# Product brief: small ornamental brass teapot

**Who it is for**
- Gift and home-decor buyers who want an antique-looking brass teapot that feels solid and really pours.
- It stands on a shelf or table and is now and then filled with cold water to show that it works. It is sold, and labelled, as not for drinks or the stove.

**Size and weight**
- Fits a display space 160 mm long, 140 mm wide and 135 mm high, handle included.
- 0.8 to 1.2 kg empty. Lighter feels cheap; heavier costs too much to post.

**Use**
- Holds at least 0.4 l to the brim, and can be filled to 10 mm below the rim without running out at the spout.
- The opening is at least 60 mm wide and can be reached from straight above for filling and wiping.
- One hand carries it from above. It hangs upright, and the same hand tilts it to pour.
- At least 15 mm of finger room under the handle with the lid on.
- The lid lifts off by hand and doesn't slide off during pouring; a finger may steady it.
- Pours in a steady stream with the lid on. The body doesn't leak.

**Strength**
- The handle and whatever holds it take three times the weight of the full pot without a lasting bend.
- The handle doesn't come off in normal handling.

**Look**
- Aged brass, with a pair of horses in low relief on one side.

**Business**
- 1,500 a year, in batches.
- Works cost of at most €40, finished and packed.
- Processes and suppliers are open.

---

## What the numbers ask for

I plan on 1.05 kg of brass and 0.46 l of water, so the full pot weighs 1.51 kg, or 14.8 N. Three times that is 44 N; I design for 45 N, pulled upward at the top of the handle. Normally each end takes half. A crooked lift can put it all on one end.

The height has to be shared. Body, lid, lid grip, finger room and handle bar stack up within 135 mm.

## Choices that fix the layout

| Question | Option | Verdict |
|---|---|---|
| Handle | Fixed arch | Crosses the opening, which must be reached from straight above |
| | Swinging bail, pivots across the spout's line | The pot is free to turn on its pivots in just the direction of pouring, so it needs a second hand |
| | **Swinging bail, pivots in line with the spout** | The pivots don't turn during pouring, so the hand controls the tilt |
| Body | Straight drum, 100 mm across | Holds about as much, but the lid grows from 80 to 100 mm and over half as heavy again, and the bail's span grows too |
| | **Flared, 80 mm rim on a 127 mm base** | Small lid, short bail, low weight |
| Making the body | Spun 1 mm sheet | Shell of about 0.28 kg; the pot falls short of 0.8 kg |
| | Sand casting, wall of about 4 mm | Shell of about 1.12 kg; with lid and bail the pot passes 1.2 kg |
| | **Lost wax, 2.5 mm wall** | Shell of about 0.70 kg |

The shell weights come from about 330 cm² of wall and floor at 8.5 g/cm³.

## A bell that holds enough

The body is 66 mm high. Its hollow averages about 48 mm in radius over 63.5 mm of depth: π × 4.8² × 6.35 = 460 ml. A straight pot of the rim's diameter would hold only about 280 ml.

The wall thickens inside the neck to give a rim 4.5 mm wide. That makes a seat for the lid and a stiff root for the pivots. The mouth is 71 mm wide.

The horses stand 0.8 mm proud on one flank. Their sides run straight along the die's opening direction, so they release without slides.

## A spout as high as the rim

Water stands at one level in body and spout, so a low lip would limit the filling. I cut the lip level with the rim. It also lies more than 30 mm further out than the mouth, so on tilting it drops first and water leaves there before it reaches the lid's seat.

The bore narrows from about 20 mm where it leaves the body to 7.4 mm near the lip, still open enough to clear out after casting. The wall at the tip is 1.4 mm.

## Hanging the bail between neck and spout

The studs are cast on the neck, 60 mm above the table. One eye hangs in a slot between the flaring neck and the rising spout; the other mirrors it on the far side. The eyes' tips reach 11 mm below the axis, where the neck has already widened to about 44 mm in radius. Their inner faces therefore stand 46.1 mm from the centre.

Something must keep the eyes on. Peened heads are out: on one side the spout rises about 6 mm beyond the stud's end and leaves no room to strike. Screws would add bought parts and tapped holes near the water line. The cost aim favours using the bail itself:

- Shoulders on the studs, between the eyes, stop it from sliding, with 0.5 mm of play a side.
- The stud ends stand 2.3 mm out of the eyes.
- The bail is cast with each leg 9° open at its knee. This carries each eye about 6 mm outward, past the stud's end.
- The legs are then pressed in, cold, over a block.

To come off again, the legs must spread 5.2 mm. The full pot's weight pulling one leg outward bends the crown to only 14.8 × 57.5 / 24.0 = 35 MPa, so the leg springs back.

**Studs.** The journal is 4.2 mm in a 4.6 mm hole. With all 45 N on one stud, at the eye's outer edge, the lever to the shoulder is 4.4 mm: 45 × 4.4 / 7.27 mm³ = 27 MPa.

**Crown.** The bar is 7.5 mm wide and 4.8 mm thick with rounded corners. Taking the ends as free to draw inward: 22.5 N × 47.8 mm / 24.0 mm³ = 45 MPa. I expect a yield strength near 90 MPa from this brass as cast. But if the hand grips the crown stiffly and a crooked lift loads one end alone, the stress doubles to 90 MPa, which leaves no margin. The crown must become thicker than 4.8 mm before release.

The crown's centre line is 57.5 mm above the axis, which leaves about 18 mm over the knob. Folded, the bail comes to rest at about 114° from upright, clear of the mouth: on the plain wall on one side, on the horses on the other.

## A lid that centres itself and lets air in

A ring 6 mm deep enters the mouth with 0.6 mm of play on the diameter. The lid must rise 6 mm before it can slide off. Its lip rests on the milled rim.

That metal seat passes little air, so a groove 5 mm wide and 0.8 mm deep crosses it. The lid fits at any rotation, and the user turns the groove away from the spout.

The knob is a separate casting. Its beads, petals and flutes need side slides in the wax die, while the lid needs its centre for the sprue. The knob then covers the place where the sprue was.

## Pieces and how they are made

All four are yellow casting brass CC754S, so they age to one colour. At 1,500 a year, wax dies pay for themselves and permanent metal moulds for a hollow body would not.

| Piece | Process | What it asks of the shape |
|---|---|---|
| Body | Lost wax round a soluble core; rim, mouth and floor gate milled | Even wall, open spout bore, relief that draws from the die |
| Bail | Lost wax, cast open; eyes drilled in one jig; legs pressed in on the pot | Rounded section without undercuts |
| Lid | Lost wax, fed through the crown; the sprue serves as a spigot while ring and seat are turned | Thickness rising from ring to centre |
| Knob | Lost wax, die with four slides | Shallow flutes, flat underside |

Nothing is bought in. The inside stays as cast, without a lining.

## Hot work first, bail last

1. Clear the core, mill the body and test it for leaks.
2. Put the knob's 4 mm stem through the lid and silver-braze it. This comes before colouring because the torch would spoil the finish.
3. Polish and age pot, bail and lid as one batch.
4. Set the open bail over the studs and press its legs in.
5. Check the swing, try the lid, wax, label and pack.

## Check against the brief

| Target | Verdict |
|---|---|
| 160 × 140 × 135 mm | Met: about 140 × 127 × 120 mm |
| 0.8 to 1.2 kg | Met: about 1.05 kg (body 0.77, lid 0.21, bail 0.05, knob 0.02) |
| 0.4 l | Met: about 0.46 l |
| Fill to 10 mm below rim | Met: lip level with the rim |
| Opening 60 mm, reached from above | Met: 71 mm, bail folded |
| Hangs upright, one hand pours | Met: empty centre of mass about 36 mm up, studs at 60 mm |
| 15 mm finger room | Met: about 18 mm |
| Three times full weight | Met in a stud: 27 MPa of about 90. Open in the bail: 45 MPa with the load shared, 90 MPa with it on one end; thicker crown needed |
| Handle stays on | Met: legs must spread 5.2 mm; full weight on one leg gives 35 MPa, under yield |
| Lid lifts off and doesn't slide off | Met for sliding; steep tilts need the finger |
| Steady pour | To be tested |
| No leaks | To be tested on each body |
| Aged brass, horses | Met |
| €40 | Not costed; cast-on studs, no bought parts and an unlined inside serve it. Casting, finishing, packing and the dies' share must be priced before release |

Besides the crown, the cost and the tests above, these weak spots stay open:

- The alloy contains lead and the inside is bare, so the pot can't be used for drinks. The label must say so, and rule out the stove. CC754S may also hold up to 2.5% lead, while the EU allows 0.5% in brass goods that a child could mouth; a casting brass within that limit must be chosen before release.
- Knob and bail have no insulation and would get hot if someone poured in boiling water. The label must ask for cold water only.
- Seen from above, nothing marks the side of the lid that has the air groove. The lid needs a cast mark there, which isn't in the model yet.
- Pressing the legs in after colouring may mark the finish or strain the knees; the first batch has to show that it doesn't. If it does, the legs must be pressed in before ageing, or the knees annealed first.

design.py (build123d, millimetres) builds the pieces and their assembly, and ends with product, the parts list, where each made piece names the folder of its shop programs. Its other words: bodies: what moves as one, the first standing still; joins: how the copies of a body hold; joints: a tree, each at 0 in the pose drawn; after: joints that move first; holds_by: the pair that keeps a setting, or hand, or load; loose: taken away before the rest moves; stops: copies that meet at the end of a range; order: each copy with the way it comes from, and how far; show: about six seconds of the product at work; set: formed after fitting; yearly: how many are made in a year; spec: the ratings, loads, sizes and flows of such a product; turn: leaves its place by turning.

FILE: design.py
"""Cast brass teapot with a swing bail and a loose lid. An ornament: it pours, but it is unlined and not for drinks."""
from functools import cache

from build123d import *


# Body
HEIGHT = 66  # what the raised bail leaves of the overall height
RIM_R, MOUTH_R, BASE_R = 40, 35.5, 63.5
NECK_LEAN, SKIRT_LEAN = 8, 31  # of the hollow-sided wall, from upright
RIM_ROUND, MOUTH_CHAMFER = 0.6, 0.4
HEEL_R = 5  # round between wall and base
WALL = 2.5  # wall and floor
MOUTH_DEPTH, NECK_TAPER = 5, 35  # inside, the thick neck runs out into the wall

# Spout, from inside the body to past the lip: x, z, lean from upright, outside and bore diameter
SPOUT = [(-44, 26, 78, 28, 23), (-52, 29.5, 55, 25, 20), (-57, 37, 25, 19.5, 15), (-60, 46, 13, 13.5, 9.5),
         (-62.5, 56, 19, 11, 7.6), (-68, 64.5, 43, 10.2, 7.4), (-76, 71.5, 52, 10.2, 7.4)]
SPOUT_BLEND, LIP_ROUND = 3, 0.4

# Two horses face each other in low relief on the wall behind the bail
HORSE = [(15, 15.5), (15.5, 17), (13, 21), (12.5, 23), (11, 21.5), (8, 20.5), (5, 17.5), (3, 15.5), (-2, 14.5),
         (-7, 15.5), (-10, 14.5), (-13, 15.5), (-16.5, 11), (-13, 13), (-11, 12.5), (-11, 9.5), (-13, 7), (-15.5, 2),
         (-13.5, 1), (-11, 5.5), (-7.5, 8), (-7, 5), (-5, 0), (-2.5, 0), (-4.5, 5), (-3.5, 8), (3, 7.5), (4, 4),
         (3, 0), (5.5, 0), (6, 4), (6.5, 8), (10, 7.5), (9.5, 4), (11.5, 3.5), (12.5, 9), (8.5, 11), (9, 14),
         (10.5, 17), (13.5, 15)]
HORSE_X, HORSE_Z, RELIEF, RELIEF_ROUND = 18, 32, 0.8, 0.5

# Bail, upright about its pivot axis
EYE_X, EYE_T, EYE_ROUND = 47.8, 3.4, 0.7
EYE_D, EYE_HOLE = 12, 4.6
TIP_D, TIP_DROP, WAIST_R = 7, 7.5, 1.5
CROWN_Z, KNEE = 57.5, (43, 39)
ARCH = [(EYE_X, 4), (47, 18), (45.5, 30), KNEE, (37.5, 44), (30, 47.5), (20, 52), (10, 56.3), (0, CROWN_Z)]  # centre line
BAR, SHANK = (7.5, 4.8, 1.8), (5, 2.8, 1.1)  # width, thickness and corner radius, over the crown and at the eyes
FOLD_BACK, FOLD_FORWARD = 113.8, 114.9  # from upright to where it lies on the relief, or on the plain wall
SWING = FOLD_BACK + FOLD_FORWARD
SPREAD = 9  # each leg is cast so many degrees open at its knee, to pass over the studs

# Pivot studs, cast on the neck
STUD_Z, STUD_END = HEIGHT - 6, 51.8
JOURNAL_D, STUD_ROUND = 4.2, 0.8
STUD_D = 5.5  # the spout bars peening, so shoulders between the eyes keep the stiff bail on in place of heads
END_PLAY = 0.5  # at each shoulder; lets the leg be pressed past its place and spring back
SHOULDER_X = EYE_X - EYE_T / 2 - END_PLAY

# Lid, from the end of its ring
LID_R, LID_T, DOME, LID_ROUND = RIM_R, 3, 5, 0.5
RING_H, RING_LEAD = 6, 1
RING_PLAY, RING_T, RING_FILLET = 0.3, 2, 1.2
DOME_T, HOLLOW_H = 5, RING_H + 1  # the dome thickens from the ring toward its gate
RING_R = MOUTH_R - RING_PLAY
LID_TOP = RING_H + LID_T + DOME
VENT_W, VENT_H = 5, 0.8  # a groove under the lip lets air in as the pot pours
LID_AT = Vector(106, 0).rotate(Axis.Z, -62)
LID_LIFT = HEIGHT + 6

# Knob, from the top of the lid
COLLAR_R, PETALS = 10.5, 6
PETAL = [(2.5, 4.5, 2.2, 2.4), (4.5, 3.2, 4.4, 2.6), (6.3, 1.8, 6.4, 3.2), (7.9, 0.7, 7.6, 3.8), (9.3, 0.1, 6.6, 3.6),
         (COLLAR_R, 0, 2.4, 1.6)]  # radius, height, width, thickness
WEB_R, WEB_EDGE, WEB_H = 9, 1, 4.9  # the cone under the petals
BEADS = [(6, 8.4, 3.6, 1.5), (9, 7.8, 1.8, 0.7)]  # height, diameter, thickness, edge radius
NECK_R, BUD_FOOT = 3.3, 10.5
BUD_R, BUD_Z, BUD_ROUND, BUD_SLOPE = 7.6, 20.5, 1, 15
FLUTES, FLUTE_DEPTH, FLUTE_RUN = 16, 0.4, 4.5
STEM_D, STEM_HOLE, STEM_LENGTH = 4, 4.3, DOME_T + 1


def flare(inset):
    """The bell shape of the body, so far inside its outer face."""
    heel = Vector(BASE_R - HEEL_R, HEEL_R)
    skirt = heel + Vector(HEEL_R - inset, 0).rotate(Axis.Z, SKIRT_LEAN)
    neck = (RIM_R - inset, HEIGHT)
    with BuildPart() as bell:
        with BuildSketch(Plane.XZ):
            with BuildLine():
                Spline(skirt, neck, tangents=[Vector(0, 1).rotate(Axis.Z, lean) for lean in (SKIRT_LEAN, NECK_LEAN)])
                Polyline(neck, (0, HEIGHT), (0, inset), (heel.X, inset))
                RadiusArc((heel.X, inset), skirt, inset - HEEL_R)
            make_face()
        revolve()
    return bell.part


def spout(bore):
    """The swan neck of the spout, or its bore."""
    with BuildPart() as tube:
        for x, z, lean, outer_d, bore_d in SPOUT:
            with BuildSketch(Plane(Location((x, 0, z), (0, -lean, 0)))):
                Circle((bore_d if bore else outer_d) / 2)
        loft()
    return tube.part


@cache
def outside():
    """The body as a solid, with spout, studs and relief."""
    with BuildPart() as horses:
        with BuildSketch(Plane.XZ):
            with Locations((-HORSE_X, HORSE_Z)):
                Polygon(*HORSE, align=None)
        extrude(amount=BASE_R, dir=(0, 1, 0))
        add(flare(-RELIEF), mode=Mode.INTERSECT)
        fillet(horses.faces().filter_by(GeomType.PLANE, reverse=True).edges(), RELIEF_ROUND)
        mirror(about=Plane.YZ)
    with BuildPart() as beak:
        add(spout(bore=False))
        split(bisect_by=Plane.XY.offset(HEIGHT), keep=Keep.BOTTOM)
        fillet(beak.faces().filter_by(Plane.XY).edges(), LIP_ROUND)
    with BuildPart() as studs:
        with BuildSketch() as section:
            Rectangle(SHOULDER_X, STUD_D / 2, align=Align.MIN)
            Rectangle(STUD_END, JOURNAL_D / 2, align=Align.MIN)
            fillet(section.vertices().sort_by_distance((STUD_END, JOURNAL_D / 2))[0], STUD_ROUND)
        revolve(axis=Axis.X)
        mirror(about=Plane.YZ)
    with BuildPart() as pot:
        add(flare(0))
        fillet(pot.edges().sort_by(Axis.Z)[-1], RIM_ROUND)
        add(beak)
        fillet(pot.edges(Select.NEW), SPOUT_BLEND)
        with Locations((0, 0, STUD_Z)):
            add(studs)
        fillet(pot.edges(Select.NEW), STUD_ROUND)
        add(horses)
    return pot.part


@cache
def room():
    """The hollow of body and spout."""
    with BuildPart() as hollow:
        add(flare(WALL))
        with BuildSketch(Plane.XZ):
            with BuildLine():
                mouth = Polyline((BASE_R, HEIGHT), (MOUTH_R, HEIGHT), (MOUTH_R, HEIGHT - MOUTH_DEPTH))
                taper = PolarLine(mouth @ 1, HEIGHT / 2, NECK_TAPER - 90)
                Line(taper @ 1, mouth @ 0)
            make_face()
        revolve(mode=Mode.SUBTRACT)
        add(spout(bore=True))  # one plain port
    return hollow.part


def make_body():
    """Wall, floor, spout and studs in one casting; the lip lies level with the rim."""
    with BuildPart() as body:
        add(outside())
        add(room(), mode=Mode.SUBTRACT)
        rim = body.faces().filter_by(Plane.XY).group_by(Axis.Z)[-1].sort_by(SortBy.AREA)[-1]
        chamfer(rim.inner_wires()[0].edges(), MOUTH_CHAMFER)
    return body.part


def arch(spread):
    """The middle of the right eye and the centre line from there to the crown, with the leg so many degrees open."""
    points = [Vector(x, 0, z) for x, z in [(EYE_X, 0), *ARCH]]
    knee = Vector(KNEE[0], 0, KNEE[1])
    return [knee + (point - knee).rotate(Axis.Y, -spread) if point.Z < knee.Z else point for point in points]


def make_bail(spread=0, drilled=True):
    """A shouldered arch with a gourd-shaped eye at each end. It goes over the studs open; then its legs are pressed in over a block."""
    pivot, *half = arch(spread)
    with BuildPart() as eye:
        with BuildSketch(Plane.YZ):
            Circle(EYE_D / 2)
            with Locations((0, -TIP_DROP)):
                Circle(TIP_D / 2)
        extrude(amount=EYE_T / 2, both=True)
        fillet(eye.edges().filter_by(Axis.X).sort_by_distance((0, 0, -EYE_D / 2))[:2], WAIST_R)
        fillet(eye.faces().filter_by(Plane.YZ).edges(), EYE_ROUND)
        if drilled:
            Cylinder(EYE_HOLE / 2, EYE_T, rotation=(0, 90, 0), mode=Mode.SUBTRACT)
    with BuildPart() as bail:
        with Locations(Location(pivot, (0, -spread, 0))):
            add(eye)
        mirror(about=Plane.YZ)
        with BuildLine():
            path = Spline(*half, *[(-p.X, 0, p.Z) for p in half[-2::-1]],
                          tangents=[Vector(0, 0, way).rotate(Axis.Y, -way * spread) for way in (1, -1)])
        for at, section in ((0, SHANK), (0.25, BAR), (0.5, BAR), (0.75, BAR), (1, SHANK)):
            with BuildSketch(Plane(path @ at, x_dir=(0, 1, 0), z_dir=path % at)):
                RectangleRounded(*section)
        sweep(path=path, multisection=True)
    return bail.part


def vent():
    """The air groove across the far side of the lid's seat."""
    with BuildPart() as groove:
        with BuildSketch(Plane.XY.offset(RING_H + VENT_H)):
            Rectangle(VENT_W, 2 * LID_R, align=(Align.CENTER, Align.MIN))
            Circle(RING_R, mode=Mode.SUBTRACT)
        extrude(amount=-LID_TOP)
    return groove.part


def make_lid(drilled=True):
    """A low dome with a flat for the knob, and a ring that enters the mouth."""
    bore_r, under = RING_R - RING_T, LID_TOP - DOME_T
    with BuildPart() as lid:
        with BuildSketch(Plane.XZ) as section:
            with BuildLine():
                dome = TangentArc((COLLAR_R, LID_TOP), (LID_R, RING_H + LID_T), tangent=(1, 0))
                hollow = TangentArc((COLLAR_R, under), (bore_r, HOLLOW_H), tangent=(1, 0))
                Polyline(dome @ 1, (LID_R, RING_H), (RING_R, RING_H), (RING_R, 0), (bore_r, 0), hollow @ 1)
                Polyline(hollow @ 0, (0, under), (0, LID_TOP), dome @ 0)
            make_face()
            fillet(section.vertices().sort_by_distance(dome @ 1)[0], LID_ROUND)
            fillet(section.vertices().sort_by_distance(hollow @ 1)[0], RING_FILLET)
            chamfer(section.vertices().sort_by_distance((RING_R, 0))[0], RING_LEAD)
        revolve()
        add(vent(), mode=Mode.SUBTRACT)
        if drilled:
            Hole(STEM_HOLE / 2)
    return lid.part


def make_knob():
    """A fluted bud on two beads and a collar of petals; the stem centres it, and the flat under the collar is brazed to the lid."""
    with BuildLine() as rib:
        side = Spline((NECK_R, BUD_FOOT), (BUD_R, BUD_Z), tangents=[(4, 3), (0, 1)])
        shoulder = JernArc(side @ 1, (0, 1), BUD_ROUND, 90 - BUD_SLOPE)
        top = PolarLine(shoulder @ 1, FLUTE_RUN, 180 - BUD_SLOPE)
    with BuildPart() as flute:
        path = Plane.XZ * rib.wire()
        with BuildSketch(Plane(path @ 0, x_dir=(0, 1, 0), z_dir=path % 0)):
            RegularPolygon(FLUTE_DEPTH, 4)
        sweep(path=path)
    with BuildPart() as petal:
        for r, z, width, thickness in PETAL:
            with BuildSketch(Plane.YZ.offset(r)):
                with Locations((0, z)):
                    Ellipse(width / 2, thickness / 2)
        loft()
        split(bisect_by=Plane.XY)
    with BuildPart() as knob:
        with BuildSketch(Plane.XZ):
            with BuildLine():
                add(rib)
                Polyline(top @ 1, (0, (top @ 1).Y), (0, -STEM_LENGTH), (STEM_D / 2, -STEM_LENGTH), (STEM_D / 2, 0),
                         (WEB_R, 0), (WEB_R, WEB_EDGE), (NECK_R, WEB_H), side @ 0)
            make_face()
            for z, *section in BEADS:
                with Locations((0, z)):
                    RectangleRounded(*section)
            split(bisect_by=Plane.YZ)
        revolve()
        with PolarLocations(0, FLUTES, start_angle=180 / FLUTES):
            add(flute, mode=Mode.SUBTRACT)
        with PolarLocations(0, PETALS):
            add(petal)
    return knob.part


if __name__ == "__main__":
    assembly = Compound(children=[
        Location((0, 0, 0)) * make_body(),  # Body-1
        Location((0, 0, STUD_Z), (-FOLD_BACK, 0, 0)) * make_bail(),  # Bail-1
        Location(LID_AT) * make_lid(),  # Lid-1
        Location(LID_AT + (0, 0, LID_TOP), (0, 0, 180 / PETALS)) * make_knob(),  # Knob-1
    ])

ALONG_BAIL = Vector(0, 0, 1).rotate(Axis.X, -FOLD_BACK)
CAST = {"material": "brass CC754S", "finish": "antique brass"}
product = {
    "name": "Brass teapot with swing bail",
    "yearly": 1500,
    "pieces": {
        "Body": {"folder": "body", **CAST, "inside": "#7f6a3c brass"},  # left as cast inside, unlined
        "Bail": {"folder": "bail", **CAST, "set": True},
        "Lid": {"folder": "lid", **CAST},
        "Knob": {"folder": "knob", **CAST},
    },
    "bodies": {"pot": ["Body-1"], "bail": ["Bail-1"], "lid": ["Lid-1", "Knob-1"]},
    "joins": [["Knob-1", "Lid-1", "solder"]],  # silver braze, by torch
    "joints": [
        {"name": "swing", "type": "hinge", "on": "pot", "moves": "bail", "at": [0, 0, STUD_Z], "axis": [1, 0, 0],
         "range": [0, SWING], "holds_by": "hand"},
        {"name": "lid", "type": "turn-slide", "on": "pot", "moves": "lid", "at": list(LID_AT / 2), "axis": [0, 0, 1],
         "range": {"slide": [0, LID_LIFT], "turn": [0, 180]}, "after": {"lid.slide": LID_LIFT}, "loose": True},
    ],
    "stops": [{"joint": "swing", "at": at, "between": ["Bail-1", "Body-1"]} for at in (0, SWING)],
    "order": [
        {"put": ["Body-1"]},
        {"put": ["Bail-1"], "from": [0, 1, 1], "travel": 50},  # open, and cold: pot and bail are polished and aged before
        {"group": "cover", "steps": [{"put": ["Lid-1"]}, {"put": ["Knob-1"], "from": [0, 0, 1], "travel": 15}]},
        {"put": ["@cover"], "from": [0, 0, 1], "travel": LID_LIFT},
    ],
    "show": [
        {"move": {"lid.slide": LID_LIFT}, "seconds": 0.8},
        {"move": {"lid.turn": 180}, "seconds": 1},
        {"move": {"lid.slide": HEIGHT - RING_H}, "seconds": 0.6},
        {"move": {"swing": SWING}, "seconds": 2},
        {"move": {"swing": FOLD_BACK}, "seconds": 1.4},
    ],
    "spec": {
        "grams": 1000,
        "loads": [{"on": "Bail-1", "newtons": 45, "way": list(ALONG_BAIL), "at": list(ALONG_BAIL * CROWN_Z + (0, 0, STUD_Z))}],
        "flows": [{"of": "water", "bar": 0, "in": [0, 0, HEIGHT - 2], "out": [SPOUT[-2][0], 0, SPOUT[-2][1]], "bore": 6}],
    },
}
